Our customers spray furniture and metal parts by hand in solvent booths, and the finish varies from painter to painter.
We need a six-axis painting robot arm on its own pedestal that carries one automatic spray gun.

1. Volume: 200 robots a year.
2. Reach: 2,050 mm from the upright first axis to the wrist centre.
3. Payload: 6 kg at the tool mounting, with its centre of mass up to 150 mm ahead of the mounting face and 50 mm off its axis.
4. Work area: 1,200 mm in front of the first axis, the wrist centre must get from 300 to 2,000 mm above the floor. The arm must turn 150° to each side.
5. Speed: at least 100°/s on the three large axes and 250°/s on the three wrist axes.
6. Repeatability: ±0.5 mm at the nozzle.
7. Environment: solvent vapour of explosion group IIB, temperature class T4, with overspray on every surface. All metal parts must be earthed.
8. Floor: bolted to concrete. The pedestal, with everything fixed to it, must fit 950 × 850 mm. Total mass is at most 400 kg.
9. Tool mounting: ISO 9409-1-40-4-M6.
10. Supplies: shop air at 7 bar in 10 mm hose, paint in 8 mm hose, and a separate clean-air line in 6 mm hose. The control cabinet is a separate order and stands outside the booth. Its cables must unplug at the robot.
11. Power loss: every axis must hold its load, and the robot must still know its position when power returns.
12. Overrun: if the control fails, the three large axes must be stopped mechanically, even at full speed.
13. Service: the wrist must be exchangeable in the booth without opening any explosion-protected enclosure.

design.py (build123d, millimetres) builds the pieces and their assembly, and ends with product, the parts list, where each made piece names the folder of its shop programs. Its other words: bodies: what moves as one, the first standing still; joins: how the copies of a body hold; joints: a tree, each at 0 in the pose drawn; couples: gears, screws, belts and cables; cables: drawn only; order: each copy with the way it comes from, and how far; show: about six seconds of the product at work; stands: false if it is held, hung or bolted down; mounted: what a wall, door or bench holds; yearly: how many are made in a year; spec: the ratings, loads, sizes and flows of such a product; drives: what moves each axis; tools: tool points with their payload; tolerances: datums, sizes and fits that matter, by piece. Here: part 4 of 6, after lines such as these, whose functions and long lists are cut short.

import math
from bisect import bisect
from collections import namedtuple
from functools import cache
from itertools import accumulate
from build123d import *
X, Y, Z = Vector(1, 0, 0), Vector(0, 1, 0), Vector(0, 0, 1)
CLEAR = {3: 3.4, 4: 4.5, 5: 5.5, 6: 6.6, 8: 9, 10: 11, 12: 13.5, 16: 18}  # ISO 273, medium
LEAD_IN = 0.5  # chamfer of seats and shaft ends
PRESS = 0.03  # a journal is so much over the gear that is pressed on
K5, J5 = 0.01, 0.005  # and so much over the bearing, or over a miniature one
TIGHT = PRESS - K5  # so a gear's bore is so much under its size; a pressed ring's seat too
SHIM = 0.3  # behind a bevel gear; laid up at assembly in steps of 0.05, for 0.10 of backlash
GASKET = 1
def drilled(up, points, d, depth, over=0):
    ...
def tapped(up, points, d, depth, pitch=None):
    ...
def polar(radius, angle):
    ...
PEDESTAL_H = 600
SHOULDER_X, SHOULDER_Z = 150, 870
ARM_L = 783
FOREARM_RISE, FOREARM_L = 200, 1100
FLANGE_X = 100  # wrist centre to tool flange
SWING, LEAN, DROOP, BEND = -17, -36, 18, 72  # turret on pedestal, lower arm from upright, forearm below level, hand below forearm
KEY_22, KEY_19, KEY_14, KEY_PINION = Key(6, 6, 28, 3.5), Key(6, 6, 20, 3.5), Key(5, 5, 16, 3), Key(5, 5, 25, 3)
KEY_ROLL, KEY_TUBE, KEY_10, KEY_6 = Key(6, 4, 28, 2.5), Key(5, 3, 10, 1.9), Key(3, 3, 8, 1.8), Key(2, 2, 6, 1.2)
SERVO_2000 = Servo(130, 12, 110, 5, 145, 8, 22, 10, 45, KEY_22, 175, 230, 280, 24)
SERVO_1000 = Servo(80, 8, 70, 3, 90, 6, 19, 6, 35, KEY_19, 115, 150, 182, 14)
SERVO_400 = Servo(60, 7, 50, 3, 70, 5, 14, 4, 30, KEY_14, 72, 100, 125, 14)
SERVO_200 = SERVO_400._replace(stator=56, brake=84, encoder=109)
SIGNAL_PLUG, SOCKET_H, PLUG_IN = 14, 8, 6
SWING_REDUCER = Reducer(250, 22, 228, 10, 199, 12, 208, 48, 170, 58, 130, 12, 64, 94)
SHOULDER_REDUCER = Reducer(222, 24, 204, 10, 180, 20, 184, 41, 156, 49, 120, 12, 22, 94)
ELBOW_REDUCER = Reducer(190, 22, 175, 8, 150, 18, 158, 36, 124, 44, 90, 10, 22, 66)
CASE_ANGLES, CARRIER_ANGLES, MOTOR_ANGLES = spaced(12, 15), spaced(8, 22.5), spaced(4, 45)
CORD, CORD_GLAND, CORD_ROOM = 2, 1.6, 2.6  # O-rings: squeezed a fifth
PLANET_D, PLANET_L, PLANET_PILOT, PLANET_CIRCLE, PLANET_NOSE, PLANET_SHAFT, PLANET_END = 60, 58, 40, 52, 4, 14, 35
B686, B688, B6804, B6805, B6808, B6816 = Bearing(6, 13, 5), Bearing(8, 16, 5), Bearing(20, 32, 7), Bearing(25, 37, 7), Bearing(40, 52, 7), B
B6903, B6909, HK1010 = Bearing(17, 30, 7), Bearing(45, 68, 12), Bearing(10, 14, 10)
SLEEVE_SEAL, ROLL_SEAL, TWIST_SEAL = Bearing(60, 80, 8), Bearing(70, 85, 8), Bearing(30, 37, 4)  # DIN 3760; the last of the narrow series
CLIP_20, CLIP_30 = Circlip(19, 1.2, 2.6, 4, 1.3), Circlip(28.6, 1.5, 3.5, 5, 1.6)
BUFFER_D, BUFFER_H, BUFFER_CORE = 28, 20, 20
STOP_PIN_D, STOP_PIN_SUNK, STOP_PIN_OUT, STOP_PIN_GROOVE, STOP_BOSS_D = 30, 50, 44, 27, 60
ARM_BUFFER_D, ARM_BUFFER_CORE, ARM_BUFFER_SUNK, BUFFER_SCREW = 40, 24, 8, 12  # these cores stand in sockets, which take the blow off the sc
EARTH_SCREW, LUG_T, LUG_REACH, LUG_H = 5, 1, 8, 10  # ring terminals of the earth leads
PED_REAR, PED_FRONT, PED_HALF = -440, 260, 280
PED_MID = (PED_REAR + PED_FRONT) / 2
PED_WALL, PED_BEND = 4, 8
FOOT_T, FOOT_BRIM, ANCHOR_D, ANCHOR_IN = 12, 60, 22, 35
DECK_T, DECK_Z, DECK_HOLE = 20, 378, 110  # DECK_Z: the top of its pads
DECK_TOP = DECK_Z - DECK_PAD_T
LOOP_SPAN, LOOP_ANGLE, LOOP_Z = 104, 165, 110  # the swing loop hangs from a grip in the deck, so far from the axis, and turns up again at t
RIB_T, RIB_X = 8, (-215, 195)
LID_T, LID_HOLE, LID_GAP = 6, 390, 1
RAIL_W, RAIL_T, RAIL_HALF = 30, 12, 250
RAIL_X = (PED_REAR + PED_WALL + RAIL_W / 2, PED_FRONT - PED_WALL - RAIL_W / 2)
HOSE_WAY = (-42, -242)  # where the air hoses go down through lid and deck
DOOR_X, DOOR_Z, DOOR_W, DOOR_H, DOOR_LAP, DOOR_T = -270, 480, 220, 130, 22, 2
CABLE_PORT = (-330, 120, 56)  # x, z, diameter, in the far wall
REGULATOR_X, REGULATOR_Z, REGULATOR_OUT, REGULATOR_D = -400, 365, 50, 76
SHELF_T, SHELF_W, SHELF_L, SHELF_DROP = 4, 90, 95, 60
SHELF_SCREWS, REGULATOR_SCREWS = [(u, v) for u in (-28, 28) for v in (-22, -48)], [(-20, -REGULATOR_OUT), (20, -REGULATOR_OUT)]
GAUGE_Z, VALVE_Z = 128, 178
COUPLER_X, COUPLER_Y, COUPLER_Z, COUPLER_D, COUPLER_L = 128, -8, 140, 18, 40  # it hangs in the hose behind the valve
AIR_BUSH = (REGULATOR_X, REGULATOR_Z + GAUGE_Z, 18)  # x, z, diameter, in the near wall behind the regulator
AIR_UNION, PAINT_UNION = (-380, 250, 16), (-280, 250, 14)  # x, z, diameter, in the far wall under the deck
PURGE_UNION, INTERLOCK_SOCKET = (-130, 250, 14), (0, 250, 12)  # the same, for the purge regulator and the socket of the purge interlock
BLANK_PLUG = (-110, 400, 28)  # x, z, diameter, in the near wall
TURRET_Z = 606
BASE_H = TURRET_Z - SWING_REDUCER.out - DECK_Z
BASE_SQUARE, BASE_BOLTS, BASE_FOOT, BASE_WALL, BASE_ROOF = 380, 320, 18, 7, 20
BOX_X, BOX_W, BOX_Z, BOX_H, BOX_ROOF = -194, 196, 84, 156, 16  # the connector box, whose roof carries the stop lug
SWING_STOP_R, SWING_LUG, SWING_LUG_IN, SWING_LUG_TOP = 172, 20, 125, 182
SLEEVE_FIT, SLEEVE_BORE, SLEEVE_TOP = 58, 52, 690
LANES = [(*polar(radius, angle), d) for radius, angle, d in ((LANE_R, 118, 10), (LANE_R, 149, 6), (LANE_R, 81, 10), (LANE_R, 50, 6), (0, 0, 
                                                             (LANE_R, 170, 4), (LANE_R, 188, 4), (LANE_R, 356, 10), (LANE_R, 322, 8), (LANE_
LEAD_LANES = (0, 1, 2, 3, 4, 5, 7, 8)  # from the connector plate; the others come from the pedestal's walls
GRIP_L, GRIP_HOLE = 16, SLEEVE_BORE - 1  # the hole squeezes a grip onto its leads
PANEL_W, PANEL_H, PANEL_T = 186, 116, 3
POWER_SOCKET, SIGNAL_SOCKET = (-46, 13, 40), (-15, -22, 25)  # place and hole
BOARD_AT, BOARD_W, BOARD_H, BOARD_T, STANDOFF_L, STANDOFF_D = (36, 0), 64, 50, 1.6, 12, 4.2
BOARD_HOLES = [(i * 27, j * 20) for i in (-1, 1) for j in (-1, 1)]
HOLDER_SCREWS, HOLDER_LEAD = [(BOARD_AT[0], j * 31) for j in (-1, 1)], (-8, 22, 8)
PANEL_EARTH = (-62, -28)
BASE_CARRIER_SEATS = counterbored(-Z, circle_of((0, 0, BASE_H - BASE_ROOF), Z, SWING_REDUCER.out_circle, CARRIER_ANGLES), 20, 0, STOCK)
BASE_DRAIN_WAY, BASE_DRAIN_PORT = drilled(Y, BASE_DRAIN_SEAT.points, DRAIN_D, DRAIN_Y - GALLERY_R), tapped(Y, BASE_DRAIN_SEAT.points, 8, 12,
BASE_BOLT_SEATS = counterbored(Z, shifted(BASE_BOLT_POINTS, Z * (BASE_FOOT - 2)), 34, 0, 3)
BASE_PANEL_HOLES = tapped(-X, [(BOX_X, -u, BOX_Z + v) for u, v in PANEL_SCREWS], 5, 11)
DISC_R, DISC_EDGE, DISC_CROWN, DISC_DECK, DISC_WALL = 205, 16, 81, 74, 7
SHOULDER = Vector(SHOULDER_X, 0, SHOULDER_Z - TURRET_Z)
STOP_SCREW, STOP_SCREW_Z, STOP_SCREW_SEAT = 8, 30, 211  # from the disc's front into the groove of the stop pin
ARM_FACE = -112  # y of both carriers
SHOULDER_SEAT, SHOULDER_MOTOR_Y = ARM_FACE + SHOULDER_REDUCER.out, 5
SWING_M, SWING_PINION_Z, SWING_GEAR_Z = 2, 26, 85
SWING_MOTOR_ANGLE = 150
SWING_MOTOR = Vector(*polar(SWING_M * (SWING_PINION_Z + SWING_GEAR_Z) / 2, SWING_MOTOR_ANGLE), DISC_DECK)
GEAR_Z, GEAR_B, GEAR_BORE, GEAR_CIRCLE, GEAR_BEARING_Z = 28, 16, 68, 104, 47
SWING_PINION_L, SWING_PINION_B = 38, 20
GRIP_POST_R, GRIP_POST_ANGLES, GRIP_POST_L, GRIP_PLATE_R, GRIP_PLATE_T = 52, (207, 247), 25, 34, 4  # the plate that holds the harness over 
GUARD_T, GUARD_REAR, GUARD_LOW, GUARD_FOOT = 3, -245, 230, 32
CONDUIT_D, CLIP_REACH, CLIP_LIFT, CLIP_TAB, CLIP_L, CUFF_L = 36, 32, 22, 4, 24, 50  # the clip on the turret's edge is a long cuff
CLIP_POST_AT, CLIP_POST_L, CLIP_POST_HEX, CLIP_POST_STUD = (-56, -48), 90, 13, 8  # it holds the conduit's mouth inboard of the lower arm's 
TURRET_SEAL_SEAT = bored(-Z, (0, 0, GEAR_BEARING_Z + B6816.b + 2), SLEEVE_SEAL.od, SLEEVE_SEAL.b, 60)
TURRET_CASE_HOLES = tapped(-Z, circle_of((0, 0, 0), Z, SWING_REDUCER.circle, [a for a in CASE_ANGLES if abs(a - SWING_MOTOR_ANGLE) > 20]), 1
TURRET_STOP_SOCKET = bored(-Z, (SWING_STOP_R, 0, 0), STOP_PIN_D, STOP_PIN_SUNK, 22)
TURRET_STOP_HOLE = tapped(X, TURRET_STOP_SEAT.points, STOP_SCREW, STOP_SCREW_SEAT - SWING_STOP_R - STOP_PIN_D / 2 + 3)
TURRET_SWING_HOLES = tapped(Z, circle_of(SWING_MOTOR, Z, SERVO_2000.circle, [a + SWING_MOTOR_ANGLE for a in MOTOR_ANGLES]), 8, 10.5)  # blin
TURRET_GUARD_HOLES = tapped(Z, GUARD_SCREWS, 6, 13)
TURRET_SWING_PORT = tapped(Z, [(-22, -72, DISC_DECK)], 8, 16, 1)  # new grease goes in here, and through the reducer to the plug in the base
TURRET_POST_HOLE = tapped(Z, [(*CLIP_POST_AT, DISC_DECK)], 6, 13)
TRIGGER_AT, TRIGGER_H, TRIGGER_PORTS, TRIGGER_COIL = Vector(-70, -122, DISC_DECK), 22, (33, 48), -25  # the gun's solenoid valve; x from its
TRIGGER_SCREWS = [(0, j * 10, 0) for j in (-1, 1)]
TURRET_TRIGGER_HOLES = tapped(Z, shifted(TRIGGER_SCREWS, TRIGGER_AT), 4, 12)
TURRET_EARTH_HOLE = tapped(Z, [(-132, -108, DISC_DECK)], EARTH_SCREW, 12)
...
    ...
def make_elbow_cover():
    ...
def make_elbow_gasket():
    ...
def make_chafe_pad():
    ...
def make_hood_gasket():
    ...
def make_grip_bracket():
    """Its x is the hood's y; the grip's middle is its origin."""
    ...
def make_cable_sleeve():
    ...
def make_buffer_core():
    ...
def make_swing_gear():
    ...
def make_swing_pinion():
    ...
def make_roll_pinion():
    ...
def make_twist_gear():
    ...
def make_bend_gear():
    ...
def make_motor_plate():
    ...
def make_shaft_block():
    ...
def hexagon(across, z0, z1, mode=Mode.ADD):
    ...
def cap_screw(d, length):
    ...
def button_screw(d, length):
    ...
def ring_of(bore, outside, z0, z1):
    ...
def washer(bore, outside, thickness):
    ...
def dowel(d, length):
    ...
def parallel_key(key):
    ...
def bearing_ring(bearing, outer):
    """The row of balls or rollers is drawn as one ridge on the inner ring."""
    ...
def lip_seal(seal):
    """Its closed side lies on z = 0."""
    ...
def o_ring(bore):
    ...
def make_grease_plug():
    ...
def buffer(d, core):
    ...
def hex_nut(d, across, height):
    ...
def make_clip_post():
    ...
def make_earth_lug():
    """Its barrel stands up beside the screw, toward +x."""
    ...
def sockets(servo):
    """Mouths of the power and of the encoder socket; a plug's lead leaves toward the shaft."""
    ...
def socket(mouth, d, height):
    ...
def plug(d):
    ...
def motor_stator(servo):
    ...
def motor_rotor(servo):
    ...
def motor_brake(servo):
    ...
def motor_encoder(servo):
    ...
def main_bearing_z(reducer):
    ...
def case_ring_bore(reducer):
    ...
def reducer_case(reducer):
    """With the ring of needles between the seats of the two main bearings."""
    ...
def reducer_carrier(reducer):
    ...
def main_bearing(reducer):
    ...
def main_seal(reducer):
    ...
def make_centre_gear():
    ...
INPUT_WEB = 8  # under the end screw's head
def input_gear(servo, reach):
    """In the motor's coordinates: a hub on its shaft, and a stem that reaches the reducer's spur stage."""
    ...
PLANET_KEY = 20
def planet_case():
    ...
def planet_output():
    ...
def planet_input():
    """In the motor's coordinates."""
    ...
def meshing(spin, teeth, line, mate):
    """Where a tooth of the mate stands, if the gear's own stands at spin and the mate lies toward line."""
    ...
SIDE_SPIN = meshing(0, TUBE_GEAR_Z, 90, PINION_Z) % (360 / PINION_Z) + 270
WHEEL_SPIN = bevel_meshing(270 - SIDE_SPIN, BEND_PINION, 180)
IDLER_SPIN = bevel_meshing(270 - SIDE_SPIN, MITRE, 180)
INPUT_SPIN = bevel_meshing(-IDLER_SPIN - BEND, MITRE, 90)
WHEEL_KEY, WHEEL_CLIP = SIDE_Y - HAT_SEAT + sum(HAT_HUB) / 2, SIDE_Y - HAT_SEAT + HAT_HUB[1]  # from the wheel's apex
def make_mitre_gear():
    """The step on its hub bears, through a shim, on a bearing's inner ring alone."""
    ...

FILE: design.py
def make_bend_pinion():
    """Its face holds the inner side shaft's front bearing, right behind the mitre gear."""
    back, floor, bore = -FRONT_BLOCK_X, -SIDE_SHAFT_END - 0.5, (B6804.d - TIGHT) / 2
    seat, way, shoulder = (B686.od - K5) / 2, 5.6, MITRE_BACK + B686.b
    with BuildPart() as pinion:
        bevel_blank(BEND_PINION, lambda toe, heel: [(toe[0] - 1, MITRE_BACK), (seat, MITRE_BACK), (seat, shoulder), (way, shoulder), (way, floor), (bore, floor), (bore, back),
                                                    (12, back), (14, back - 2), (14, floor - 3), (12, floor - 5), (12, heel[1] + 2)])
        keyway(B6804.d, KEY_TUBE, floor, back)
    return pinion.part


def make_bend_wheel():
    """Its hollow shank carries the wave generator, and holds the idler's two bearings."""
    r, back, end = (B6804.d + K5) / 2, SIDE_Y - WHEEL_FLOOR - SHIM, SIDE_Y - MITRE_BACK
    seat, way, upper, lower = (B686.od - K5) / 2, 5.6, MITRE_BACK + B686.b, end - B686.b
    with BuildPart() as wheel:
        bevel_blank(BEND_WHEEL, lambda toe, heel: [(toe[0] - 1.5, toe[1] + 1.5), (seat + 1, toe[1] + 1.5), (seat + 1, MITRE_BACK), (seat, MITRE_BACK), (seat, upper), (way, upper), (way, lower), (seat, lower), (seat, end),
                                                   (r - LEAD_IN, end), (r, end - LEAD_IN), (r, back), (12, back), (12, back + SHIM - 1), (heel[0] - 0.8, back + SHIM - 1)])
        add(ring_of(CLIP_20.groove, B6804.d + 2, WHEEL_CLIP, WHEEL_CLIP + CLIP_20.slot), mode=Mode.SUBTRACT)
        key_seats(B6804.d, KEY_10, WHEEL_KEY)
    return wheel.part


# ---------------------------------------------------------------- Bought: fittings, straps, gun
@cache
def panel_fitting(d, outside, inside, bore):
    """A socket or union: its collar on z = 0, its thread toward -z."""
    with BuildPart() as fitting:
        add(spun([(bore / 2, -inside), (d / 2, -inside), (d / 2, 0), (d / 2 + 3, 0), (d / 2 + 3, 4), (d / 2 - 1, 4), (d / 2 - 1, outside), (d / 2 - 3, outside), (d / 2 - 3, 8), (bore / 2, 8)]))
    return fitting.part


@cache
def lock_nut(d):
    with BuildPart() as nut:
        hexagon(d + 4, 0, 4)
        pierce([(0, 0)], d)
    return nut.part


def make_battery_holder():
    with BuildPart() as holder:
        extrude(oblong(-12, 12, -37, 37, 4), amount=3)
        add(drafted(oblong(-20, 20, -25, 25, 4), 24, 3))
        pierce([(0, y) for _, y in HOLDER_SCREWS], CLEAR[3])
    return holder.part


TRIGGER_FITTING = 14
TRIGGER_SOCKET = Pos(TRIGGER_COIL, 0, TRIGGER_H + SOCKET_H) * Rot(0, 0, 70)


def make_trigger_valve():
    with BuildPart() as valve:
        extrude(oblong(-35, 55, -17.5, 17.5, 2), amount=TRIGGER_H)
        add([Pos(x, 0, TRIGGER_H) * Solid.make_cylinder(6, TRIGGER_FITTING) for x in TRIGGER_PORTS])  # push-in fittings
        socket(TRIGGER_SOCKET, SIGNAL_PLUG, SOCKET_H)
        pierce(TRIGGER_SCREWS, CLEAR[4])
    return valve.part


@cache
def terminal_block(length):
    ear = length / 2 + BLOCK_EAR
    with BuildPart() as block:
        extrude(oblong(-ear - BLOCK_EAR, ear + BLOCK_EAR, -15, 15, 3), amount=4)
        extrude(oblong(-length / 2, length / 2, -15, 15, 2), amount=22)
        pierce([(j * ear, 0) for j in (-1, 1)], CLEAR[4])
    return block.part


def make_purge_switch():
    with BuildPart() as switch:
        add(spun([(1.5, 0), (1.5, -9), (5, -9), (5, 0), (9, 0), (9, 10), (14, 10), (14, SWITCH_H, 3), (0, SWITCH_H), (0, 0)]))
        hexagon(19, 0, 6)
    return switch.part


@cache
def grommet(d, bore, length):
    """Its collar lies on z = 0."""
    with BuildPart() as bush:
        add(spun([(bore / 2, -length), (d / 2 - 0.5, -length), (d / 2, 0.5 - length), (d / 2, 0), (d / 2 + 4, 0), (d / 2 + 4, 3, 1.5), (bore / 2, 3)]))
    return bush.part


def cable_grip(lanes, size=SLEEVE_BORE, length=GRIP_L):
    with BuildPart() as grip:
        add(grommet(size, 0, length))
        for x, y, d in lanes:
            add(Pos(x, y, -length) * Solid.make_cylinder(d / 2, 2 * length), mode=Mode.SUBTRACT)
    return grip.part


LOOP_WAY = Vector(polar(1, LOOP_ANGLE - SWING))


def returned(lane):
    """Where a lane lies in the loop's other leg."""
    x, y, d = LANES[lane]
    there = Vector(x, y) - LOOP_WAY * 2 * LOOP_WAY.dot(Vector(x, y))
    return there.X, there.Y, d


def make_harness_grip():
    return cable_grip(LANES)


def make_deck_grip():
    return cable_grip([returned(lane) for lane in LEAD_LANES])


def make_harness_bush():
    return cable_grip([(x, -y, d) for x, y, d in ARM_LANES.values()], PORT_GRIP, PORT_GRIP_L)


def make_elbow_grip():
    return cable_grip([lane for name, lane in ARM_LANES.items() if name != "earth"], PORT_GRIP, PORT_GRIP_L)


GLAND_R, GLAND_THREAD, GLAND_NECK, GLAND_BORE, GLAND_NUT, LEAD_GLAND_H = 42, 15, 8, 17, 12, 20
SWITCH_H, INLET_H, PURGE_H, PURGE_REACH = 26, 22, 14, 21
TRUNKS, ELBOW_LEADS = (LANES[4][2], LANES[5][2]), (7, 5)


def elbow_gland(cable_d):
    """It turns its cable toward +x, where its nut and seal close on it."""
    with BuildPart() as gland:
        add(ring_of(GLAND_BORE, 25, -GLAND_THREAD, 0))
        hexagon(29, 0, GLAND_NECK)
        add(Solid.revolve(Pos(0, 0, GLAND_NECK) * Face(Wire.make_circle(14)), 90, Axis((GLAND_R, 0, GLAND_NECK), Y)))
        add(Solid.revolve(Pos(0, 0, GLAND_NECK) * Face(Wire.make_circle(GLAND_BORE / 2)), 90, Axis((GLAND_R, 0, GLAND_NECK), Y)), mode=Mode.SUBTRACT)
        add(Solid.make_cylinder(GLAND_BORE / 2, GLAND_NECK), mode=Mode.SUBTRACT)
        add(spun([(cable_d / 2, 0), (15, 0), (15, GLAND_NUT, 5), (cable_d / 2, GLAND_NUT)], (GLAND_R, 0, GLAND_R + GLAND_NECK), X))
    return gland.part


def lead_gland(d, cable_d):
    with BuildPart() as gland:
        add(spun([(0, -6), (d / 2, -6), (d / 2, 0), (d / 2 + 0.5, 0), (d / 2 + 0.5, LEAD_GLAND_H, 3), (0, LEAD_GLAND_H)]))
        hexagon(d + 2, 0, 5)
        hexagon(d + 2, 9, 16)
        add(Pos(0, 0, -6) * Solid.make_cylinder(cable_d / 2, LEAD_GLAND_H + 6), mode=Mode.SUBTRACT)
    return gland.part


def make_air_inlet_fitting():
    with BuildPart() as fitting:
        add(spun([(0, -7), (G14[0] / 2, -7), (G14[0] / 2, 0), (8, 0), (8, INLET_H), (0, INLET_H)]))
        hexagon(17, 0, 8)
        add(spun([(0, -7), (3.5, -7), (3.5, 2), (5, 2), (5, INLET_H), (0, INLET_H)]), mode=Mode.SUBTRACT)
    return fitting.part


def purge_fitting(*hoses):
    """hoses: the ways in which they leave."""
    with BuildPart() as fitting:
        add(spun([(0, -6), (G18[0] / 2, -6), (G18[0] / 2, 0), (6, 0), (6, PURGE_H + 7, 3), (0, PURGE_H + 7)]))
        hexagon(13, 0, 5)
        for way in hoses:
            add(Plane(Z * PURGE_H, z_dir=way) * Solid.make_cylinder(5.5, PURGE_REACH))
        for way in hoses:
            add(Plane(Z * PURGE_H - way * 2, z_dir=way) * Solid.make_cylinder(3, PURGE_REACH + 2), mode=Mode.SUBTRACT)
        add(Pos(0, 0, -6) * Solid.make_cylinder(1, PURGE_H + 6), mode=Mode.SUBTRACT)
    return fitting.part


def make_breather():
    """The air passes the flow switch in its head, and leaves downward."""
    with BuildPart() as vent:
        add(spun([(4, -9), (6, -9), (6, 0), (9, 0), (9, 12), (15, 14), (15, 36, 6), (0, 36), (0, 31), (4, 31)]))
        hexagon(19, 0, 6)
        add([Pos(0, 0, -1) * Solid.make_cylinder(4, 8), toward(Z * 25, X) * Solid.make_cylinder(3.5, 16)], mode=Mode.SUBTRACT)
    return vent.part


def make_purge_regulator():
    """On a bulkhead stem, with its bowl toward +y; its inside is left out"""
    r = PURGE_UNION[2] / 2
    with BuildPart() as unit:
        add(spun([(0, -FITTING_IN), (r, -FITTING_IN), (r, 0), (r + 3, 0), (r + 3, 8), (7, 8), (7, 60), (0, 60)]))
        extrude(Pos(0, 0, 8) * oblong(-20, 20, -16, 16, 4), amount=40)
        add(spun([(0, -44), (12, -44, 3), (12, 0), (17, 0), (17, 80, 10), (0, 80)], Z * 28, Y))  # sealed cap and filter bowl
        add(Pos(0, 0, -FITTING_IN) * Solid.make_cylinder(2, FITTING_IN + 60), mode=Mode.SUBTRACT)
    return unit.part


@cache
def conduit_clip(length):
    """The screw at the origin, the conduit along y."""
    r, start = CONDUIT_D / 2, toward((-CLIP_REACH, 12, CLIP_LIFT), -Y)
    with BuildPart() as clip:
        extrude(oblong(-CLIP_REACH, 11, -12, 12), amount=CLIP_TAB)
        add(start * Solid.make_cylinder(CLIP_LIFT - 0.5, length))
        add(start * Solid.make_cylinder(r + 0.2, length), mode=Mode.SUBTRACT)
        machine(drilled(Z, [(0, 0, CLIP_TAB)], CLEAR[6], CLIP_TAB + 1))
    return clip.part


def make_arm_strap():
    with BuildPart() as strap:
        add(lofted(ARM_ROWS, -STRAP_T, at=ARM_PLANE))
        add(Pos(STRAP_FROM, -300, -150) * Solid.make_box(STRAP_TO - STRAP_FROM, 300, 300), mode=Mode.INTERSECT)
        add(lofted(ARM_ROWS, at=ARM_PLANE), mode=Mode.SUBTRACT)
    return strap.part


@cache
def hose_band(width, lift, hose):
    """Round the forearm and a hose that lies lift off its axis, toward +x."""
    lean = 90 - math.degrees(math.asin((SHELL_D - hose) / 2 / lift))
    with BuildPart() as band:
        for grow, mode in ((STRAP_T, Mode.ADD), (0, Mode.SUBTRACT)):
            big, small = ([Vector(x, 0) + Vector(polar(r + grow, a)) for a in angles] for x, r, angles in ((0, SHELL_D / 2, (lean, 180, -lean)), (lift, hose / 2, (-lean, 0, lean))))
            loop = [Edge.make_three_point_arc(*big), Edge.make_line(big[2], small[0]), Edge.make_three_point_arc(*small), Edge.make_line(small[2], big[0])]
            extrude(Face(Wire(loop)), amount=width, dir=Z, mode=mode)
    return band.part


GUN_HALF, GUN_INLET = 28, -12  # along the jet from the body's middle
GUN_NOSE, GUN_NOSE_L = 28, 9  # the air cap's thread
GUN_HOLES = tapped(Y, [(0, GUN_BODY / 2, j * GUN_SCREW) for j in (-1, 1)], 6, 14)
GUN_EARTH_HOLE = tapped(-X, [(-GUN_BODY / 2, 0, 18)], EARTH_SCREW, 9)


def make_gun_body():
    half = GUN_BODY / 2
    with BuildPart() as body:
        extrude(Pos(0, 0, -GUN_HALF) * oblong(-half, half, -half, half, 4), amount=2 * GUN_HALF)
        add(spun([(0, 0), (14, 0), (14, 10, 2), (7, 10), (7, 20, 2), (0, 20)], -Z * GUN_HALF, -Z))  # piston cap and needle stop
        add(spun([(0, 0), (9, 0), (9, 8), (0, 8)], (-half, 0, GUN_INLET), -X))  # one coupling for the four hoses
        add(Pos(0, 0, GUN_HALF) * Solid.make_cylinder(GUN_NOSE / 2, GUN_NOSE_L))
        machine(GUN_HOLES, GUN_EARTH_HOLE)
    return body.part


def make_air_cap():
    with BuildPart() as cap:
        add(spun([(0, GUN_NOSE_L + 2), (GUN_NOSE / 2, GUN_NOSE_L + 2), (GUN_NOSE / 2, 0), (17.5, 0), (17.5, 17), (14, 21), (4, 23), (2, 26), (0, 26)]))
        for j in (-1, 1):  # horns of the fan air
            extrude(Plane.XZ * outline([(j * 7, 20), (j * 14, 20), (j * 14, 32), (j * 11, 32)]), amount=4, both=True)
    return cap.part


REGULATOR_HOLES = tapped(-Z, [(x, 0, 0) for x, _ in REGULATOR_SCREWS], 6, 12)
GAUGE_SEAT, VALVE_SEAT, VALVE_L, REGULATOR_TOP = 22, 22, 46, 215
GAUGE_PORT = tapped(-Y, [(0, -GAUGE_SEAT, GAUGE_Z)], G18[0], 11, G18[1])
VALVE_PORT = tapped(X, [(VALVE_SEAT, 0, VALVE_Z)], G14[0], 12, G14[1])
INLET_PORT = tapped(Y, [(0, GAUGE_SEAT, GAUGE_Z)], G14[0], 12, G14[1])


def make_filter_regulator():
    r = REGULATOR_D / 2
    with BuildPart() as unit:
        add(spun([(0, 0), (r, 0), (r, 52), (r - 1.5, 53), (r - 1.5, 56), (r, 57), (r, 104, 5), (16, 106), (16, REGULATOR_TOP - 8), (12, REGULATOR_TOP), (0, REGULATOR_TOP)]))
        for z in (GAUGE_Z, VALVE_Z):
            extrude(Pos(0, 0, z - 17) * oblong(-VALVE_SEAT, VALVE_SEAT, -GAUGE_SEAT, GAUGE_SEAT, 6), amount=34)
        add(spun([(0, 0), (7, 0), (7, r + 14), (0, r + 14)], (0, 0, 20), X))  # outlet of the trigger air
        machine(REGULATOR_HOLES, GAUGE_PORT, VALVE_PORT, INLET_PORT)
    return unit.part


BACK_ENTRY_GAUGE_D = 39  # outside diameter of the case
BACK_ENTRY_GAUGE_DEPTH = 26  # depth of the case
BACK_ENTRY_GAUGE_TD = 9.73  # thread diameter
BACK_ENTRY_GAUGE_PITCH = 0.907  # thread pitch
BACK_ENTRY_GAUGE_TL = 10  # length of the stud with its tip
BACK_ENTRY_GAUGE_TIP = 2  # length of the tip that centres the washer
BACK_ENTRY_GAUGE_TIPD = 4  # diameter of the tip
BACK_ENTRY_GAUGE_SW = 14  # across the spanner flats
BACK_ENTRY_GAUGE_NECK = 8  # from the thread's shoulder to the back of the case
BACK_ENTRY_GAUGE_REST = 135  # pointer at zero, anticlockwise from the top


def make_back_entry_gauge_stem():
    down, up = (Align.CENTER, Align.CENTER, Align.MAX), (Align.CENTER, Align.CENTER, Align.MIN)
    with BuildPart() as stem:
        Box(BACK_ENTRY_GAUGE_SW, BACK_ENTRY_GAUGE_SW, BACK_ENTRY_GAUGE_NECK, align=up)  # the spanner flats
        Cylinder(BACK_ENTRY_GAUGE_TD / 2, BACK_ENTRY_GAUGE_TL - BACK_ENTRY_GAUGE_TIP, align=down)
        chamfer(stem.edges().group_by(Axis.Z)[0], BACK_ENTRY_GAUGE_PITCH / 2)
        Cylinder(BACK_ENTRY_GAUGE_TIPD / 2, BACK_ENTRY_GAUGE_TL, align=down)
        Cylinder(BACK_ENTRY_GAUGE_TIPD / 4, BACK_ENTRY_GAUGE_TL + 2, align=down, mode=Mode.SUBTRACT)
    return stem.part


def make_back_entry_gauge_case():
    up = (Align.CENTER, Align.CENTER, Align.MIN)
    with BuildPart() as case:
        with Locations((0, 0, BACK_ENTRY_GAUGE_NECK)):
            Cylinder(BACK_ENTRY_GAUGE_D / 2 - 1, BACK_ENTRY_GAUGE_DEPTH, align=up)
        fillet(case.edges().group_by(Axis.Z)[0], 2)
        with Locations((0, 0, BACK_ENTRY_GAUGE_NECK + BACK_ENTRY_GAUGE_DEPTH - 6)):
            Cylinder(BACK_ENTRY_GAUGE_D / 2, 6, align=up)  # the ring that holds the window
        fillet(case.edges().group_by(Axis.Z)[-1], 0.9)
        with Locations((0, 0, BACK_ENTRY_GAUGE_NECK + BACK_ENTRY_GAUGE_DEPTH - 5)):
            Cylinder(BACK_ENTRY_GAUGE_D / 2 - 2.5, 5, align=up, mode=Mode.SUBTRACT)
    return case.part


def make_back_entry_gauge_dial():
    with BuildPart() as dial:
        with BuildSketch(Plane.XY.offset(BACK_ENTRY_GAUGE_NECK + BACK_ENTRY_GAUGE_DEPTH - 5)):
            Circle(BACK_ENTRY_GAUGE_D / 2 - 2.6)
            with PolarLocations(BACK_ENTRY_GAUGE_D * 0.385, 51, -45, 270, endpoint=True):
                Rectangle(BACK_ENTRY_GAUGE_D * 0.03, BACK_ENTRY_GAUGE_D * 0.005, mode=Mode.SUBTRACT)  # the scale's ticks, cut through
            with PolarLocations(BACK_ENTRY_GAUGE_D * 0.37, 11, -45, 270, endpoint=True):
                Rectangle(BACK_ENTRY_GAUGE_D * 0.06, BACK_ENTRY_GAUGE_D * 0.012, mode=Mode.SUBTRACT)
        extrude(amount=0.5)
    return dial.part


def make_back_entry_gauge_pointer():
    with BuildPart() as pointer:
        with BuildSketch(Plane.XY.offset(BACK_ENTRY_GAUGE_NECK + BACK_ENTRY_GAUGE_DEPTH - 4.3)):
            Circle(BACK_ENTRY_GAUGE_D * 0.05)
            with Locations(Location((0, 0, 0), (0, 0, BACK_ENTRY_GAUGE_REST))):
                Polygon((-BACK_ENTRY_GAUGE_D * 0.025, -BACK_ENTRY_GAUGE_D * 0.13), (BACK_ENTRY_GAUGE_D * 0.025, -BACK_ENTRY_GAUGE_D * 0.13), (BACK_ENTRY_GAUGE_D * 0.004, BACK_ENTRY_GAUGE_D * 0.36), (-BACK_ENTRY_GAUGE_D * 0.004, BACK_ENTRY_GAUGE_D * 0.36), align=None)
        extrude(amount=0.5)
    return pointer.part


def make_valve_body():
    with BuildPart() as valve:
        add(spun([(0, -10), (G14[0] / 2, -10), (G14[0] / 2, 0), (9, 0), (9, VALVE_L), (0, VALVE_L)]))
        hexagon(21, 0, 30)
        add(spun([(0, 0), (5, 0), (5, 17), (0, 17)], (0, 0, 15), -X))
    return valve.part


def make_valve_lever():
    with BuildPart() as lever:
        extrude(Plane.YZ.offset(-17) * oblong(-7, 7, 7, 78, 6), amount=8, dir=-X)
    return lever.part


# ---------------------------------------------------------------- Where the links stand
PEDESTAL = Rot(0, 0, -SWING)
BASE = PEDESTAL * Pos(0, 0, DECK_Z)
TURRET = Pos(0, 0, TURRET_Z)
ARM = Pos(SHOULDER_X, 0, SHOULDER_Z) * Rot(0, LEAN - 90, 0)
ELBOW = Pos((ARM * Pos(ARM_L, 0, 0)).position) * Rot(0, DROOP, 0)
WRIST = ELBOW * Pos(FOREARM_L, 0, FOREARM_RISE)
HAND = WRIST * Rot(0, BEND, 0)
OVER = Rot(180, 0, 0)  # end for end; a keyway stays on +x

NEAR_WALL = PEDESTAL * Pos(PED_MID, 0, FOOT_T)
FAR_WALL = NEAR_WALL * Rot(0, 0, 180)
LIDS = [PEDESTAL * Pos(0, 0, PEDESTAL_H - LID_T), PEDESTAL * Pos(0, 0, PEDESTAL_H) * OVER]
RAILS = [PEDESTAL * Pos(x, 0, PEDESTAL_H - LID_T - RAIL_T) for x in RAIL_X]
DECK = PEDESTAL * Pos(0, 0, DECK_TOP - DECK_T)
DECK_GRIP = Pos(LOOP_WAY * LOOP_SPAN + Z * DECK_TOP)
SHELF = PEDESTAL * Pos(REGULATOR_X, -PED_HALF, REGULATOR_Z)
REGULATOR = SHELF * Pos(0, -REGULATOR_OUT, 0)
COUPLER = REGULATOR * toward((COUPLER_X, COUPLER_Y, COUPLER_Z), X)
GAUGE, VALVE, AIR_INLET = (REGULATOR * toward(port.points[0], port.up) for port in (GAUGE_PORT, VALVE_PORT, INLET_PORT))
PANEL = BASE * Plane((BOX_X - GASKET, 0, BOX_Z), x_dir=-Y, z_dir=-X).location
BOARD = PANEL * Pos(*BOARD_AT, PANEL_T - STANDOFF_L) * OVER
FITTINGS = [PANEL * Pos(x, y, PANEL_T) for x, y, _ in (POWER_SOCKET, SIGNAL_SOCKET)]
FITTING_IN = 22
AIR_ENTRY, PAINT_ENTRY, PURGE_ENTRY, INTERLOCK_ENTRY = (PEDESTAL * toward((x, PED_HALF, z), Y) for x, z, _ in (AIR_UNION, PAINT_UNION, PURGE_UNION, INTERLOCK_SOCKET))

SWING_CASE, SWING_CARRIER = TURRET * OVER, PEDESTAL * TURRET * OVER
SWING_STATOR = TURRET * Pos(SWING_MOTOR) * Rot(0, 0, SWING_MOTOR_ANGLE + 180) * OVER
SWING_ROTOR = TURRET * Pos(SWING_MOTOR) * Rot(0, 0, meshing(0, SWING_GEAR_Z, SWING_MOTOR_ANGLE, SWING_PINION_Z)) * OVER
SHOULDER_CASE = TURRET * toward(SHOULDER + Y * SHOULDER_SEAT, -Y)
SHOULDER_STATOR = TURRET * toward(SHOULDER + Y * SHOULDER_MOTOR_Y, -Y) * Rot(0, 0, 180)
ELBOW_CASE = ELBOW * toward(Y * ELBOW_SEAT, -Y)
ELBOW_STATOR = ELBOW * toward(Y * ELBOW_MOTOR_Y, -Y) * Rot(0, 0, 180)
COVERS = [ARM * toward((h.x, HUB_LAND, 0), -Y) for h in HUBS]
CLIPS = [TURRET * Pos(TURRET_CLIP_SEAT.points[0]) * Rot(0, 0, 90)] + [ARM * toward(p, -Y) * Rot(0, 0, a) for p, a in zip(ARM_CLIP_SEATS.points, (105, 90))]
CLIP_POST = TURRET * Pos(TURRET_POST_HOLE.points[0])
MOUTH_CLIP = CLIP_POST * Pos(0, 0, CLIP_POST_L) * Rot(0, 0, 90)
ARM_GRIPS = [ARM * toward(*mouth) for mouth in PORT_MOUTHS]
BRACKET = ELBOW * Plane((HOOD_RIB_END, 0, BRACKET_GRIP_Z), x_dir=-Y, z_dir=-X).location
HOOD_GRIP = BRACKET * Pos(0, 0, BRACKET_T) * Rot(0, 0, 180)
GLANDS = [ELBOW * toward(p, -X) for p in HOOD_GLANDS]
TRIGGER = TURRET * Pos(TRIGGER_AT)
GRIP_PLATE = TURRET * Pos(0, 0, DISC_DECK + GRIP_POST_L)
TERMINALS = [ELBOW * toward((SPLIT_X, b.y, b.z), -X) for b in (POWER_BLOCK, SIGNAL_BLOCK)]
LEAD_GLANDS = [ELBOW * toward(hole.points[0], -X) for hole in ELBOW_GLAND_HOLES]
PURGE_INLET, PURGE_SWITCH, BREATHER = (ELBOW * toward(p, -X) for p in (HOOD_PURGE, HOOD_SWITCH, HOOD_VENT))
UPPER_INLET = ELBOW * toward(HOOD_INLET, Y) * Rot(0, 0, 120)


def tubes(x):
    """On the forearm's axis, x from the elbow."""
    return ELBOW * toward(AXIS + X * x, X)


def fore(x):
    """On the forearm's axis, x from the wrist centre."""
    return tubes(FOREARM_L + x)


def side(x):
    """On the side shafts' axis."""
    return fore(x) * Pos(0, SIDE_Y, 0) * Rot(0, 0, SIDE_SPIN)


def across(y, spin=0):
    """On the bend axis."""
    return WRIST * toward(Y * y, Y) * Rot(0, 0, -spin)


def idler(y):
    return across(y, IDLER_SPIN)


def spindle(x):
    return HAND * toward(X * x, X)


def twist_input(x):
    return spindle(x) * Rot(0, 0, INPUT_SPIN)


PLATE = tubes(SPLIT_X - PLATE_T)
WRIST_AXES = ("roll", "bend", "twist")
WRIST_SERVOS = (SERVO_400, SERVO_400, SERVO_200)
DRIVES = [PLATE * Rot(0, 0, DRIVE_ANGLES[a]) * Pos(SIDE_Y, 0, 0) for a in WRIST_AXES]
OUTPUTS = [p * Rot(0, 0, meshing(0, TUBE_GEAR_Z, DRIVE_ANGLES[a], PINION_Z) - DRIVE_ANGLES[a]) for p, a in zip(DRIVES, WRIST_AXES)]
WRIST_STATORS = [p * Pos(0, 0, 0 if a in DIRECT else -PLANET_L) * Rot(0, 0, -90 * round(DRIVE_ANGLES[a] / 90)) for p, a in zip(DRIVES, WRIST_AXES)]  # sockets downward
ROLL_PINION_END = OUTPUTS[0] * Pos(0, 0, PLATE_T - B6805.b)
WHEEL = across(SIDE_Y, WHEEL_SPIN) * OVER
HAT, CUP = across(HAT_SEAT) * OVER, spindle(CUP_X) * OVER
MITRES = [side(0) * OVER, idler(SIDE_Y) * OVER, idler(0), twist_input(0)]  # at their apexes, from the side shaft to the hand
MOTORS = list(zip((SWING_STATOR, SHOULDER_STATOR, ELBOW_STATOR, *WRIST_STATORS), (SERVO_2000, SERVO_2000, SERVO_1000, *WRIST_SERVOS)))
ROTORS = [SWING_ROTOR, SHOULDER_STATOR, ELBOW_STATOR, WRIST_STATORS[0], *OUTPUTS[1:]]
POWER_PLUGS, SIGNAL_PLUGS = ([at * sockets(servo)[k] for at, servo in MOTORS] for k in (0, 1))
BLOCKS = [WRIST * Plane((x, WRIST_FLOOR, 0), x_dir=way, z_dir=Y).location for x, way in ((REAR_BLOCK_X, X), (FRONT_BLOCK_X, -X))]
GEAR_COVER = WRIST * toward(Y * (WRIST_RIM + GASKET), Y)
SHROUD = WRIST * toward(Y * WRIST_NEAR, -Y)
TOOL = spindle(FLANGE_X)
GUN = TOOL * Pos(GUN_AT[0], GUN_SIDE - GUN_T - GUN_BODY / 2, GUN_AT[1]) * Rot(0, -GUN_TILT, 0)
WRAP_LIFT = NOSE_R + CONDUIT_D / 2 + 2


def at(link, cut, lift=0):
    """The places of what stands in a feature's holes, lift above its face."""
    return [link * toward(p + cut.up * lift, cut.up) for p in cut.points]


PANEL_STUD = PANEL * Pos(*PANEL_EARTH, 0)
# on the deck, the turret, the lower arm and the elbow, outside and inside the connector plate, at both ends of the gun's lead, and on the forearm shell, the wrist (two) and the hand
EARTHS = [*at(DECK, DECK_EARTH_HOLE), *at(TURRET, TURRET_EARTH_HOLE), *at(ARM, ARM_EARTH_HOLE), *at(ELBOW, ELBOW_EARTH_HOLE), PANEL_STUD * Pos(0, 0, PANEL_T), PANEL_STUD * OVER,
          *at(TURRET, TURRET_GUN_EARTH_HOLE), *at(GUN, GUN_EARTH_HOLE),
          *at(tubes(NOSE_X), SHELL_EARTH_HOLE), *at(WRIST, WRIST_EARTH_HOLES), *at(HAND, HAND_EARTH_HOLE)]
SWING_STOP, ARM_BUFFERS = at(TURRET, TURRET_STOP_SOCKET)[0], at(ARM, ARM_BUFFER_SEATS)

STOP_LOCK = at(TURRET, TURRET_STOP_HOLE)[0]
GREASE_PORTS = [(TURRET, TURRET_SWING_PORT), (BASE, BASE_DRAIN_PORT), (TURRET, TURRET_SHOULDER_PORTS), (ELBOW, ELBOW_PORTS), (PLATE, PLATE_PORT), (GEAR_COVER, GEAR_COVER_PORT), (ARM, ARM_GREASE_PORTS),
                (ELBOW, ELBOW_SIDE_PORT), (ELBOW, ELBOW_TOP_PORT), (WRIST, WRIST_PORT), (HAND, HAND_PORT)]
CUP_HOUSING_AT = spindle(CUP_HOUSING_X)


def round_about(link, diameter, angles, z=0):
    return [link * Pos(*polar(diameter / 2, a), z) for a in angles]


def shaft_key(rotor, servo):
    return rotor * key_place(servo.shaft, servo.key, (servo.shoulder + servo.length) / 2)


if __name__ == "__main__":
    rib, rail, lid, pad, block, clip, mitre = make_pedestal_rib(), make_lid_rail(), make_lid_half(), make_deck_pad(), make_shaft_block(), conduit_clip(CLIP_L), make_mitre_gear()
    twist_gear, bend_gear, grease_plug, lug, elbow_grip = make_twist_gear(), make_bend_gear(), make_grease_plug(), make_earth_lug(), make_elbow_grip()
    inner, outer = (lambda bearing: bearing_ring(bearing, False)), (lambda bearing: bearing_ring(bearing, True))
    gear_bearing = TURRET * Pos(0, 0, GEAR_BEARING_Z)
    twist_bearings = [tubes(ROLL_GEAR_X), fore(HUB_NOSE - B6808.b)]
    bend_bearings = [tubes(BEND_TUBE_X[0]), tubes(BEND_TUBE_X[3] - B6903.b)]
    side_bearings = [side(REAR_BLOCK_X), side(FRONT_BLOCK_X - B6804.b)]
    pinion_bearings = [ROLL_PINION_END, ROLL_PINION_END * Pos(0, 0, ROLL_PINION_L - B6805.b)]
    wheel_bearings = [across(WHEEL_FLOOR - B6804.b), across(WRIST_BOSS_END)]
    idler_bearings = [across(MITRE_BACK), across(SIDE_Y - MITRE_BACK - B686.b)]
    input_bearings = [spindle(MITRE_BACK), spindle(CARTRIDGE_END - B688.b)]
    pinion_ends = [p * Pos(0, 0, SERVO_400.shoulder + PINION_L) for p in OUTPUTS[1:]]
    swing_pinion_end = SWING_ROTOR * Pos(0, 0, SERVO_2000.shoulder + SWING_PINION_L)
    cap_seats = at(spindle(CAP_X), CAP_SEATS, -CAP_SEATS.depth)
    assembly = Compound(children=[
        PEDESTAL * make_foot_plate(),  # Foot plate-1
        *[PEDESTAL * Plane.YZ.offset(x - RIB_T / 2).location * Pos(0, FOOT_T) * rib for x in RIB_X],  # Pedestal rib
        DECK * make_deck_plate(),  # Deck plate-1
        *[DECK * Pos(p) * pad for p in DECK_BOLTS.points],  # Deck pad
        NEAR_WALL * make_near_wall(),  # Near wall-1
        FAR_WALL * make_far_wall(),  # Far wall-1
        *[p * rail for p in RAILS],  # Lid rail
        *[p * lid for p in LIDS],  # Lid half
        *[p * button_screw(6, 16) for r in RAILS for p in at(r, RAIL_HOLES, LID_T)],  # Lid screw
        FAR_WALL * toward((DOOR_AT[0], -PED_HALF, DOOR_AT[1]), -Y) * make_service_door(),  # Service door-1
        *[p * button_screw(4, 6) for p in at(FAR_WALL, FAR_WALL_HOLES, DOOR_T)],  # Door screw
        PEDESTAL * toward((CABLE_PORT[0], PED_HALF, CABLE_PORT[1]), Y) * grommet(CABLE_PORT[2], CABLE_PORT[2] - 8, 8),  # Cable bush-1
        PEDESTAL * toward((BLANK_PLUG[0], -PED_HALF, BLANK_PLUG[1]), -Y) * grommet(BLANK_PLUG[2], 0, 8),  # Blanking plug-1
        AIR_ENTRY * panel_fitting(AIR_UNION[2], 20, FITTING_IN, 7),  # Air union-1
        AIR_ENTRY * Pos(0, 0, -PED_WALL) * OVER * lock_nut(AIR_UNION[2]),  # Air union nut-1
        PAINT_ENTRY * panel_fitting(PAINT_UNION[2], 20, FITTING_IN, 4),  # Paint union-1
        PAINT_ENTRY * Pos(0, 0, -PED_WALL) * OVER * lock_nut(PAINT_UNION[2]),  # Paint union nut-1
        PURGE_ENTRY * make_purge_regulator(),  # Purge regulator-1
        PURGE_ENTRY * Pos(0, 0, -PED_WALL) * OVER * lock_nut(PURGE_UNION[2]),  # Purge regulator nut-1
        INTERLOCK_ENTRY * panel_fitting(INTERLOCK_SOCKET[2], 16, FITTING_IN, 0),  # Interlock socket-1
        INTERLOCK_ENTRY * Pos(0, 0, -PED_WALL) * OVER * lock_nut(INTERLOCK_SOCKET[2]),  # Interlock socket nut-1
        PEDESTAL * toward((AIR_BUSH[0], -PED_HALF, AIR_BUSH[1]), -Y) * grommet(AIR_BUSH[2], 11, 8),  # Air bush-1
        AIR_INLET * make_air_inlet_fitting(),  # Air inlet fitting-1
        SHELF * make_regulator_shelf(),  # Regulator shelf-1
        *[p * cap_screw(4, 8) for p in at(NEAR_WALL, NEAR_WALL_HOLES, SHELF_T)],  # Shelf screw
        REGULATOR * make_filter_regulator(),  # Filter-regulator-1
        *[p * cap_screw(6, 12) for p in at(REGULATOR, REGULATOR_HOLES, SHELF_T)],  # Regulator screw
        GAUGE * make_back_entry_gauge_stem(),  # Gauge stem-1
        GAUGE * make_back_entry_gauge_case(),  # Gauge case-1
        GAUGE * make_back_entry_gauge_dial(),  # Gauge dial-1
        GAUGE * make_back_entry_gauge_pointer(),  # Gauge pointer-1
        VALVE * make_valve_body(),  # Air valve-1
        VALVE * make_valve_lever(),  # Air valve lever-1
        COUPLER * washer(LANES[10][2], COUPLER_D, COUPLER_L),  # Hose coupler-1

        BASE * make_base(),  # Base-1
        *[p * dowel(12, 40) for p in at(DECK, DECK_DOWELS, -18)],  # Base dowel
        *[p * washer(17, 30, 3) for p in at(BASE, BASE_BOLT_SEATS)],  # Base washer
        *[p * cap_screw(16, 45) for p in at(BASE, BASE_BOLT_SEATS, 3)],  # Base bolt
        BASE * Pos(0, 0, BASE_H - BASE_ROOF) * make_cable_sleeve(),  # Cable sleeve-1
        Pos(0, 0, SLEEVE_TOP - SLEEVE_L) * OVER * grommet(SLEEVE_BORE, 48, GRIP_L),  # Sleeve bush-1
        DECK_GRIP * make_deck_grip(),  # Deck grip-1
        PANEL * Pos(0, 0, -GASKET) * make_connector_gasket(),  # Connector gasket-1
        PANEL * make_connector_plate(),  # Connector plate-1
        *[p * cap_screw(5, 12) for p in at(BASE, BASE_PANEL_HOLES, GASKET + PANEL_T)],  # Panel screw
        FITTINGS[0] * panel_fitting(POWER_SOCKET[2], 26, FITTING_IN, 0),  # Power socket-1
        FITTINGS[1] * panel_fitting(SIGNAL_SOCKET[2], 20, FITTING_IN, 0),  # Signal socket-1
        FITTINGS[0] * Pos(0, 0, -PANEL_T) * OVER * lock_nut(POWER_SOCKET[2]),  # Power socket nut-1
        FITTINGS[1] * Pos(0, 0, -PANEL_T) * OVER * lock_nut(SIGNAL_SOCKET[2]),  # Signal socket nut-1
        *[p * OVER * washer(3, STANDOFF_D, STANDOFF_L) for p in at(PANEL, PANEL_STANDOFF_HOLES)],  # Standoff
        BOARD * make_battery_board(),  # Battery board-1
        *[BOARD * Pos(x, y, BOARD_T) * cap_screw(3, 6) for x, y in BOARD_HOLES],  # Board screw
        PANEL * Pos(*BOARD_AT, PANEL_T) * make_battery_holder(),  # Battery holder-1
        *[p * cap_screw(3, 6) for p in at(PANEL, PANEL_HOLDER_HOLES, 3)],  # Holder screw
        PANEL * Pos(*HOLDER_LEAD[:2], PANEL_T) * grommet(HOLDER_LEAD[2], 4.5, 6),  # Lead bush-1
        *[p * lug for p in EARTHS],  # Earth lug
        *[p * Pos(0, 0, LUG_T) * cap_screw(EARTH_SCREW, 8) for p in EARTHS[:4] + EARTHS[6:]],  # Earth screw
        EARTHS[4] * Pos(0, 0, LUG_T) * cap_screw(EARTH_SCREW, 12),  # Panel earth screw-1
        EARTHS[5] * Pos(0, 0, LUG_T) * hex_nut(EARTH_SCREW, 8, 4.7),  # Earth nut-1

        SWING_CARRIER * reducer_carrier(SWING_REDUCER),  # Swing carrier-1
        *[p * Pos(0, 0, r.out - CORD_GLAND / 2) * o_ring(r.ring) for p, r in ((SWING_CARRIER, SWING_REDUCER), (SHOULDER_CASE, SHOULDER_REDUCER))],  # Main carrier O-ring
        *[p * cap_screw(12, 35) for p in at(BASE, BASE_CARRIER_SEATS)],  # Swing carrier screw
        SWING_CASE * reducer_case(SWING_REDUCER),  # Swing case-1
        *[SWING_CASE * Pos(0, 0, z) * main_bearing(SWING_REDUCER) for z in main_bearing_z(SWING_REDUCER)],  # Swing main bearing
        SWING_CASE * Pos(0, 0, SWING_REDUCER.body_h) * OVER * main_seal(SWING_REDUCER),  # Swing main seal-1
        SWING_CASE * Pos(0, 0, CORD_GLAND / 2) * o_ring(case_ring_bore(SWING_REDUCER)),  # Swing case O-ring-1
        *[p * cap_screw(10, 35) for p in at(TURRET, TURRET_CASE_HOLES, SWING_REDUCER.flange)],  # Swing case screw
        SWING_CASE * make_centre_gear(),  # Swing centre gear-1
        TURRET * Pos(0, 0, GEAR_Z) * make_swing_gear(),  # Swing gear-1
        *[p * cap_screw(6, 16) for p in at(TURRET * Pos(0, 0, GEAR_Z), SWING_GEAR_SEATS, -SWING_GEAR_SEATS.depth)],  # Swing gear screw
        gear_bearing * inner(B6816),  # Swing gear bearing inner-1
        gear_bearing * outer(B6816),  # Swing gear bearing outer-1
        TURRET * Pos(TURRET_SEAL_SEAT.points[0] + Z * SLEEVE_SEAL.b) * OVER * lip_seal(SLEEVE_SEAL),  # Sleeve seal-1
        TURRET * make_turret(),  # Turret-1
        SWING_STOP * Pos(0, 0, STOP_PIN_OUT) * buffer(BUFFER_D, BUFFER_CORE),  # Buffer-1
        SWING_STOP * Pos(0, 0, -STOP_PIN_SUNK) * make_buffer_core(),  # Buffer core-1
        STOP_LOCK * Pos(0, 0, SWING_STOP_R + STOP_PIN_GROOVE / 2 + 35 - STOP_SCREW_SEAT) * cap_screw(STOP_SCREW, 35),  # Buffer screw-1
        STOP_LOCK * hex_nut(STOP_SCREW, 13, 6.8),  # Buffer nut-1
        *[p * washer(5.3, 10, GRIP_POST_L) for p in at(TURRET, TURRET_GRIP_HOLES)],  # Grip spacer
        GRIP_PLATE * make_grip_plate(),  # Grip plate-1
        *[p * cap_screw(5, 40) for p in at(TURRET, TURRET_GRIP_HOLES, GRIP_POST_L + GRIP_PLATE_T)],  # Grip screw
        GRIP_PLATE * Pos(0, 0, GRIP_PLATE_T) * make_harness_grip(),  # Harness grip-1
        TRIGGER * make_trigger_valve(),  # Trigger valve-1
        TRIGGER * TRIGGER_SOCKET * plug(SIGNAL_PLUG),  # Solenoid plug-1
        *[p * cap_screw(4, 30) for p in at(TURRET, TURRET_TRIGGER_HOLES, TRIGGER_H)],  # Trigger valve screw
        *[p * motor_stator(SERVO_2000) for p, _ in MOTORS[:2]],  # Main motor stator
        *[p * motor_rotor(SERVO_2000) for p in ROTORS[:2]],  # Main motor rotor
        *[p * motor_brake(SERVO_2000) for p, _ in MOTORS[:2]],  # Main motor brake
        *[p * motor_encoder(SERVO_2000) for p, _ in MOTORS[:2]],  # Main motor encoder
        *[shaft_key(p, SERVO_2000) * parallel_key(KEY_22) for p in ROTORS[:2]],  # Main motor key
        *[p * Pos(0, 0, CORD_GLAND / 2) * o_ring(SERVO_2000.pilot) for p, _ in MOTORS[:2]],  # Main motor O-ring
        *[p * cap_screw(8, 20) for holes in (TURRET_SWING_HOLES, TURRET_MOTOR_HOLES) for p in at(TURRET, holes, SERVO_2000.flange)],  # Main motor screw
        *[p * plug(SERVO_2000.plug) for p in POWER_PLUGS[:2]],  # Main power plug
        *[p * plug(SIGNAL_PLUG) for p in POWER_PLUGS[2:]],  # Power plug
        *[p * plug(SIGNAL_PLUG) for p in SIGNAL_PLUGS],  # Encoder plug
        SWING_ROTOR * Pos(0, 0, SERVO_2000.shoulder) * make_swing_pinion(),  # Swing pinion-1
        swing_pinion_end * washer(6.6, 28, 3),  # Swing pinion washer-1
        swing_pinion_end * Pos(0, 0, 3) * cap_screw(6, 20),  # Swing pinion screw-1
        TURRET * make_motor_guard(),  # Motor guard-1
        *[p * cap_screw(6, 12) for p in at(TURRET, TURRET_GUARD_HOLES, GUARD_T)],  # Guard screw
        *[p * grease_plug for link, port in GREASE_PORTS for p in at(link, port)],  # Grease plug

        SHOULDER_CASE * reducer_case(SHOULDER_REDUCER),  # Shoulder case-1
        *[SHOULDER_CASE * Pos(0, 0, z) * main_bearing(SHOULDER_REDUCER) for z in main_bearing_z(SHOULDER_REDUCER)],  # Shoulder main bearing
        SHOULDER_CASE * Pos(0, 0, SHOULDER_REDUCER.body_h) * OVER * main_seal(SHOULDER_REDUCER),  # Shoulder main seal-1
        SHOULDER_CASE * Pos(0, 0, CORD_GLAND / 2) * o_ring(case_ring_bore(SHOULDER_REDUCER)),  # Shoulder case O-ring-1
        *[p * cap_screw(10, 35) for p in at(TURRET, TURRET_SHOULDER_HOLES, SHOULDER_REDUCER.flange)],  # Shoulder case screw
        ARM * toward(Y * SHOULDER_SEAT, -Y) * reducer_carrier(SHOULDER_REDUCER),  # Shoulder carrier-1
        SHOULDER_STATOR * input_gear(SERVO_2000, SHOULDER_MOTOR_Y - ARM_FACE - 8),  # Shoulder input gear-1
        *[p * Pos(0, 0, servo.length + 1 + INPUT_WEB) * cap_screw(6, 20) for p, servo in MOTORS[1:3]],  # Input gear screw
        ARM * make_lower_arm(),  # Lower arm-1
        *[p * buffer(ARM_BUFFER_D, ARM_BUFFER_CORE) for p in ARM_BUFFERS],  # Arm buffer
        *[p * Pos(0, 0, -ARM_BUFFER_SUNK) * washer(BUFFER_SCREW + 0.5, ARM_BUFFER_CORE, BUFFER_H + ARM_BUFFER_SUNK) for p in ARM_BUFFERS],  # Arm buffer core
        *[p * Pos(0, 0, BUFFER_H) * cap_screw(BUFFER_SCREW, 45) for p in ARM_BUFFERS],  # Arm buffer screw
        *[p * cap_screw(12, 30) for p in at(ARM, ARM_CARRIER_SEATS[0])],  # Shoulder carrier screw
        *[p * cap_screw(10, 30) for p in at(ARM, ARM_CARRIER_SEATS[1])],  # Elbow carrier screw
        COVERS[0] * make_shoulder_gasket(),  # Shoulder gasket-1
        COVERS[0] * Pos(0, 0, GASKET) * make_shoulder_cover(),  # Shoulder cover-1
        COVERS[0] * Pos(*PAD_AT, GASKET + COVER_T) * make_chafe_pad(),  # Chafe pad-1
        COVERS[1] * make_elbow_gasket(),  # Elbow gasket-1
        COVERS[1] * Pos(0, 0, GASKET) * make_elbow_cover(),  # Elbow cover-1
        *[p * button_screw(5, 12) for holes in ARM_COVER_HOLES for p in at(ARM, holes, GASKET + COVER_T)],  # Hub cover screw
        ARM_GRIPS[0] * make_harness_bush(),  # Harness bush-1
        *[p * elbow_grip for p in (ARM_GRIPS[1], HOOD_GRIP)],  # Elbow grip
        *[PEDESTAL * Pos(*HOSE_WAY, z) * grommet(PORT_D, PORT_BORE, 22) for z in (DECK_TOP, PEDESTAL_H)],  # Hose bush
        PEDESTAL * Pos(HOSE_WAY[0], -HOSE_WAY[1], PEDESTAL_H) * grommet(PORT_D, 0, 8),  # Lid plug-1
        ARM * make_arm_strap(),  # Arm strap-1
        CLIPS[0] * conduit_clip(CUFF_L),  # Conduit cuff-1
        CLIP_POST * make_clip_post(),  # Clip post-1
        *[p * clip for p in (*CLIPS[1:], MOUTH_CLIP)],  # Conduit clip
        *[p * Pos(0, 0, CLIP_TAB) * cap_screw(6, 12) for p in (*CLIPS, MOUTH_CLIP)],  # Clip screw

        ARM * toward((ARM_L, ELBOW_SEAT, 0), -Y) * reducer_carrier(ELBOW_REDUCER),  # Elbow carrier-1
        ELBOW_CASE * Pos(0, 0, ELBOW_REDUCER.out - CORD_GLAND / 2) * o_ring(ELBOW_REDUCER.ring),  # Elbow carrier O-ring-1
        ELBOW_CASE * reducer_case(ELBOW_REDUCER),  # Elbow case-1
        *[ELBOW_CASE * Pos(0, 0, z) * main_bearing(ELBOW_REDUCER) for z in main_bearing_z(ELBOW_REDUCER)],  # Elbow main bearing
        ELBOW_CASE * Pos(0, 0, ELBOW_REDUCER.body_h) * OVER * main_seal(ELBOW_REDUCER),  # Elbow main seal-1
        ELBOW_CASE * Pos(0, 0, CORD_GLAND / 2) * o_ring(case_ring_bore(ELBOW_REDUCER)),  # Elbow case O-ring-1
        *[p * cap_screw(8, 35) for p in at(ELBOW, ELBOW_CASE_HOLES, ELBOW_REDUCER.flange)],  # Elbow case screw
        ELBOW * make_elbow_housing(),  # Elbow housing-1
        ELBOW_STATOR * motor_stator(SERVO_1000),  # Elbow motor stator-1
        ELBOW_STATOR * motor_rotor(SERVO_1000),  # Elbow motor rotor-1
        ELBOW_STATOR * motor_brake(SERVO_1000),  # Elbow motor brake-1
        ELBOW_STATOR * motor_encoder(SERVO_1000),  # Elbow motor encoder-1
        shaft_key(ELBOW_STATOR, SERVO_1000) * parallel_key(KEY_19),  # Elbow motor key-1
        ELBOW_STATOR * Pos(0, 0, CORD_GLAND / 2) * o_ring(SERVO_1000.pilot),  # Elbow motor O-ring-1
        *[p * cap_screw(6, 20) for p in at(ELBOW, ELBOW_MOTOR_HOLES, SERVO_1000.flange)],  # Elbow motor screw
        ELBOW_STATOR * input_gear(SERVO_1000, ELBOW_MOTOR_Y - ARM_FACE - 8),  # Elbow input gear-1
        TERMINALS[0] * terminal_block(POWER_BLOCK.length),  # Terminal block-1
        TERMINALS[1] * terminal_block(SIGNAL_BLOCK.length),  # Signal terminal block-1
        *[p * cap_screw(4, 10) for p in at(ELBOW, ELBOW_BLOCK_HOLES, 4)],  # Terminal screw
        ELBOW * Plane.YZ.offset(HOOD_RIM_X).location * make_hood_gasket(),  # Hood gasket-1
        ELBOW * make_motor_hood(),  # Motor hood-1
        *[p * washer(6.4, RING_DOWEL_D + PRESS, RING_DOWEL_L) for p in at(ELBOW, ELBOW_RING_SEATS, -RING_DOWEL_L / 2)],  # Hood dowel
        *[p * cap_screw(6, 90) for seats in HOOD_SCREW_SEATS for p in at(ELBOW, seats)],  # Hood screw
        BRACKET * make_grip_bracket(),  # Grip bracket-1

        *[p * cap_screw(5, 16) for p in at(ELBOW, HOOD_BRACKET_HOLES, BRACKET_T)],  # Bracket screw
        GLANDS[0] * elbow_gland(TRUNKS[0]),  # Elbow gland-1
        GLANDS[1] * elbow_gland(TRUNKS[1]),  # Signal gland-1
        LEAD_GLANDS[0] * lead_gland(ELBOW_GLAND_HOLES[0].d, ELBOW_LEADS[0]),  # Motor lead gland-1
        LEAD_GLANDS[1] * lead_gland(ELBOW_GLAND_HOLES[1].d, ELBOW_LEADS[1]),  # Encoder lead gland-1
        PURGE_INLET * purge_fitting(X, -Y),  # Purge fitting-1
        UPPER_INLET * purge_fitting(X),  # Upper purge fitting-1
        PURGE_SWITCH * make_purge_switch(),  # Purge switch-1
        BREATHER * make_breather(),  # Breather-1

        PLATE * make_motor_plate(),  # Motor plate-1
        *[p * dowel(6, 16) for p in at(ELBOW, ELBOW_DOWELS, -7)],  # Plate dowel
        *[p * cap_screw(6, 25) for p in at(PLATE, PLATE_SCREW_HOLES)],  # Plate screw
        DRIVES[0] * planet_case(),  # Roll planetary case-1
        OUTPUTS[0] * planet_output(),  # Roll planetary output-1
        WRIST_STATORS[0] * planet_input(),  # Roll planetary input-1
        *[p * cap_screw(5, 16) for p in at(PLATE, PLATE_DRIVE_SEATS, -PLATE_DRIVE_SEATS.depth)],  # Planetary screw
        WRIST_STATORS[0] * motor_stator(SERVO_400),  # Roll motor stator-1
        WRIST_STATORS[0] * motor_rotor(SERVO_400),  # Roll motor rotor-1
        WRIST_STATORS[0] * motor_brake(SERVO_400),  # Roll motor brake-1
        WRIST_STATORS[0] * motor_encoder(SERVO_400),  # Roll motor encoder-1
        WRIST_STATORS[1] * motor_stator(SERVO_400),  # Bend motor stator-1
        OUTPUTS[1] * motor_rotor(SERVO_400),  # Bend motor rotor-1
        WRIST_STATORS[1] * motor_brake(SERVO_400),  # Bend motor brake-1
        WRIST_STATORS[1] * motor_encoder(SERVO_400),  # Bend motor encoder-1
        WRIST_STATORS[2] * motor_stator(SERVO_200),  # Twist motor stator-1
        OUTPUTS[2] * motor_rotor(SERVO_200),  # Twist motor rotor-1
        WRIST_STATORS[2] * motor_brake(SERVO_200),  # Twist motor brake-1
        WRIST_STATORS[2] * motor_encoder(SERVO_200),  # Twist motor encoder-1
        *[shaft_key(p, SERVO_400) * parallel_key(KEY_14) for p in ROTORS[3:]],  # Wrist motor key
        *[p * OVER * cap_screw(5, 16) for s in WRIST_STATORS for p in round_about(s, SERVO_400.circle, MOTOR_ANGLES, -SERVO_400.flange)],  # Wrist motor screw
        OUTPUTS[0] * key_place(PLANET_SHAFT, KEY_PINION, PLANET_KEY) * parallel_key(KEY_PINION),  # Pinion key-1
        ROLL_PINION_END * make_roll_pinion(),  # Roll pinion-1
        *[p * inner(B6805) for p in pinion_bearings],  # Pinion bearing inner
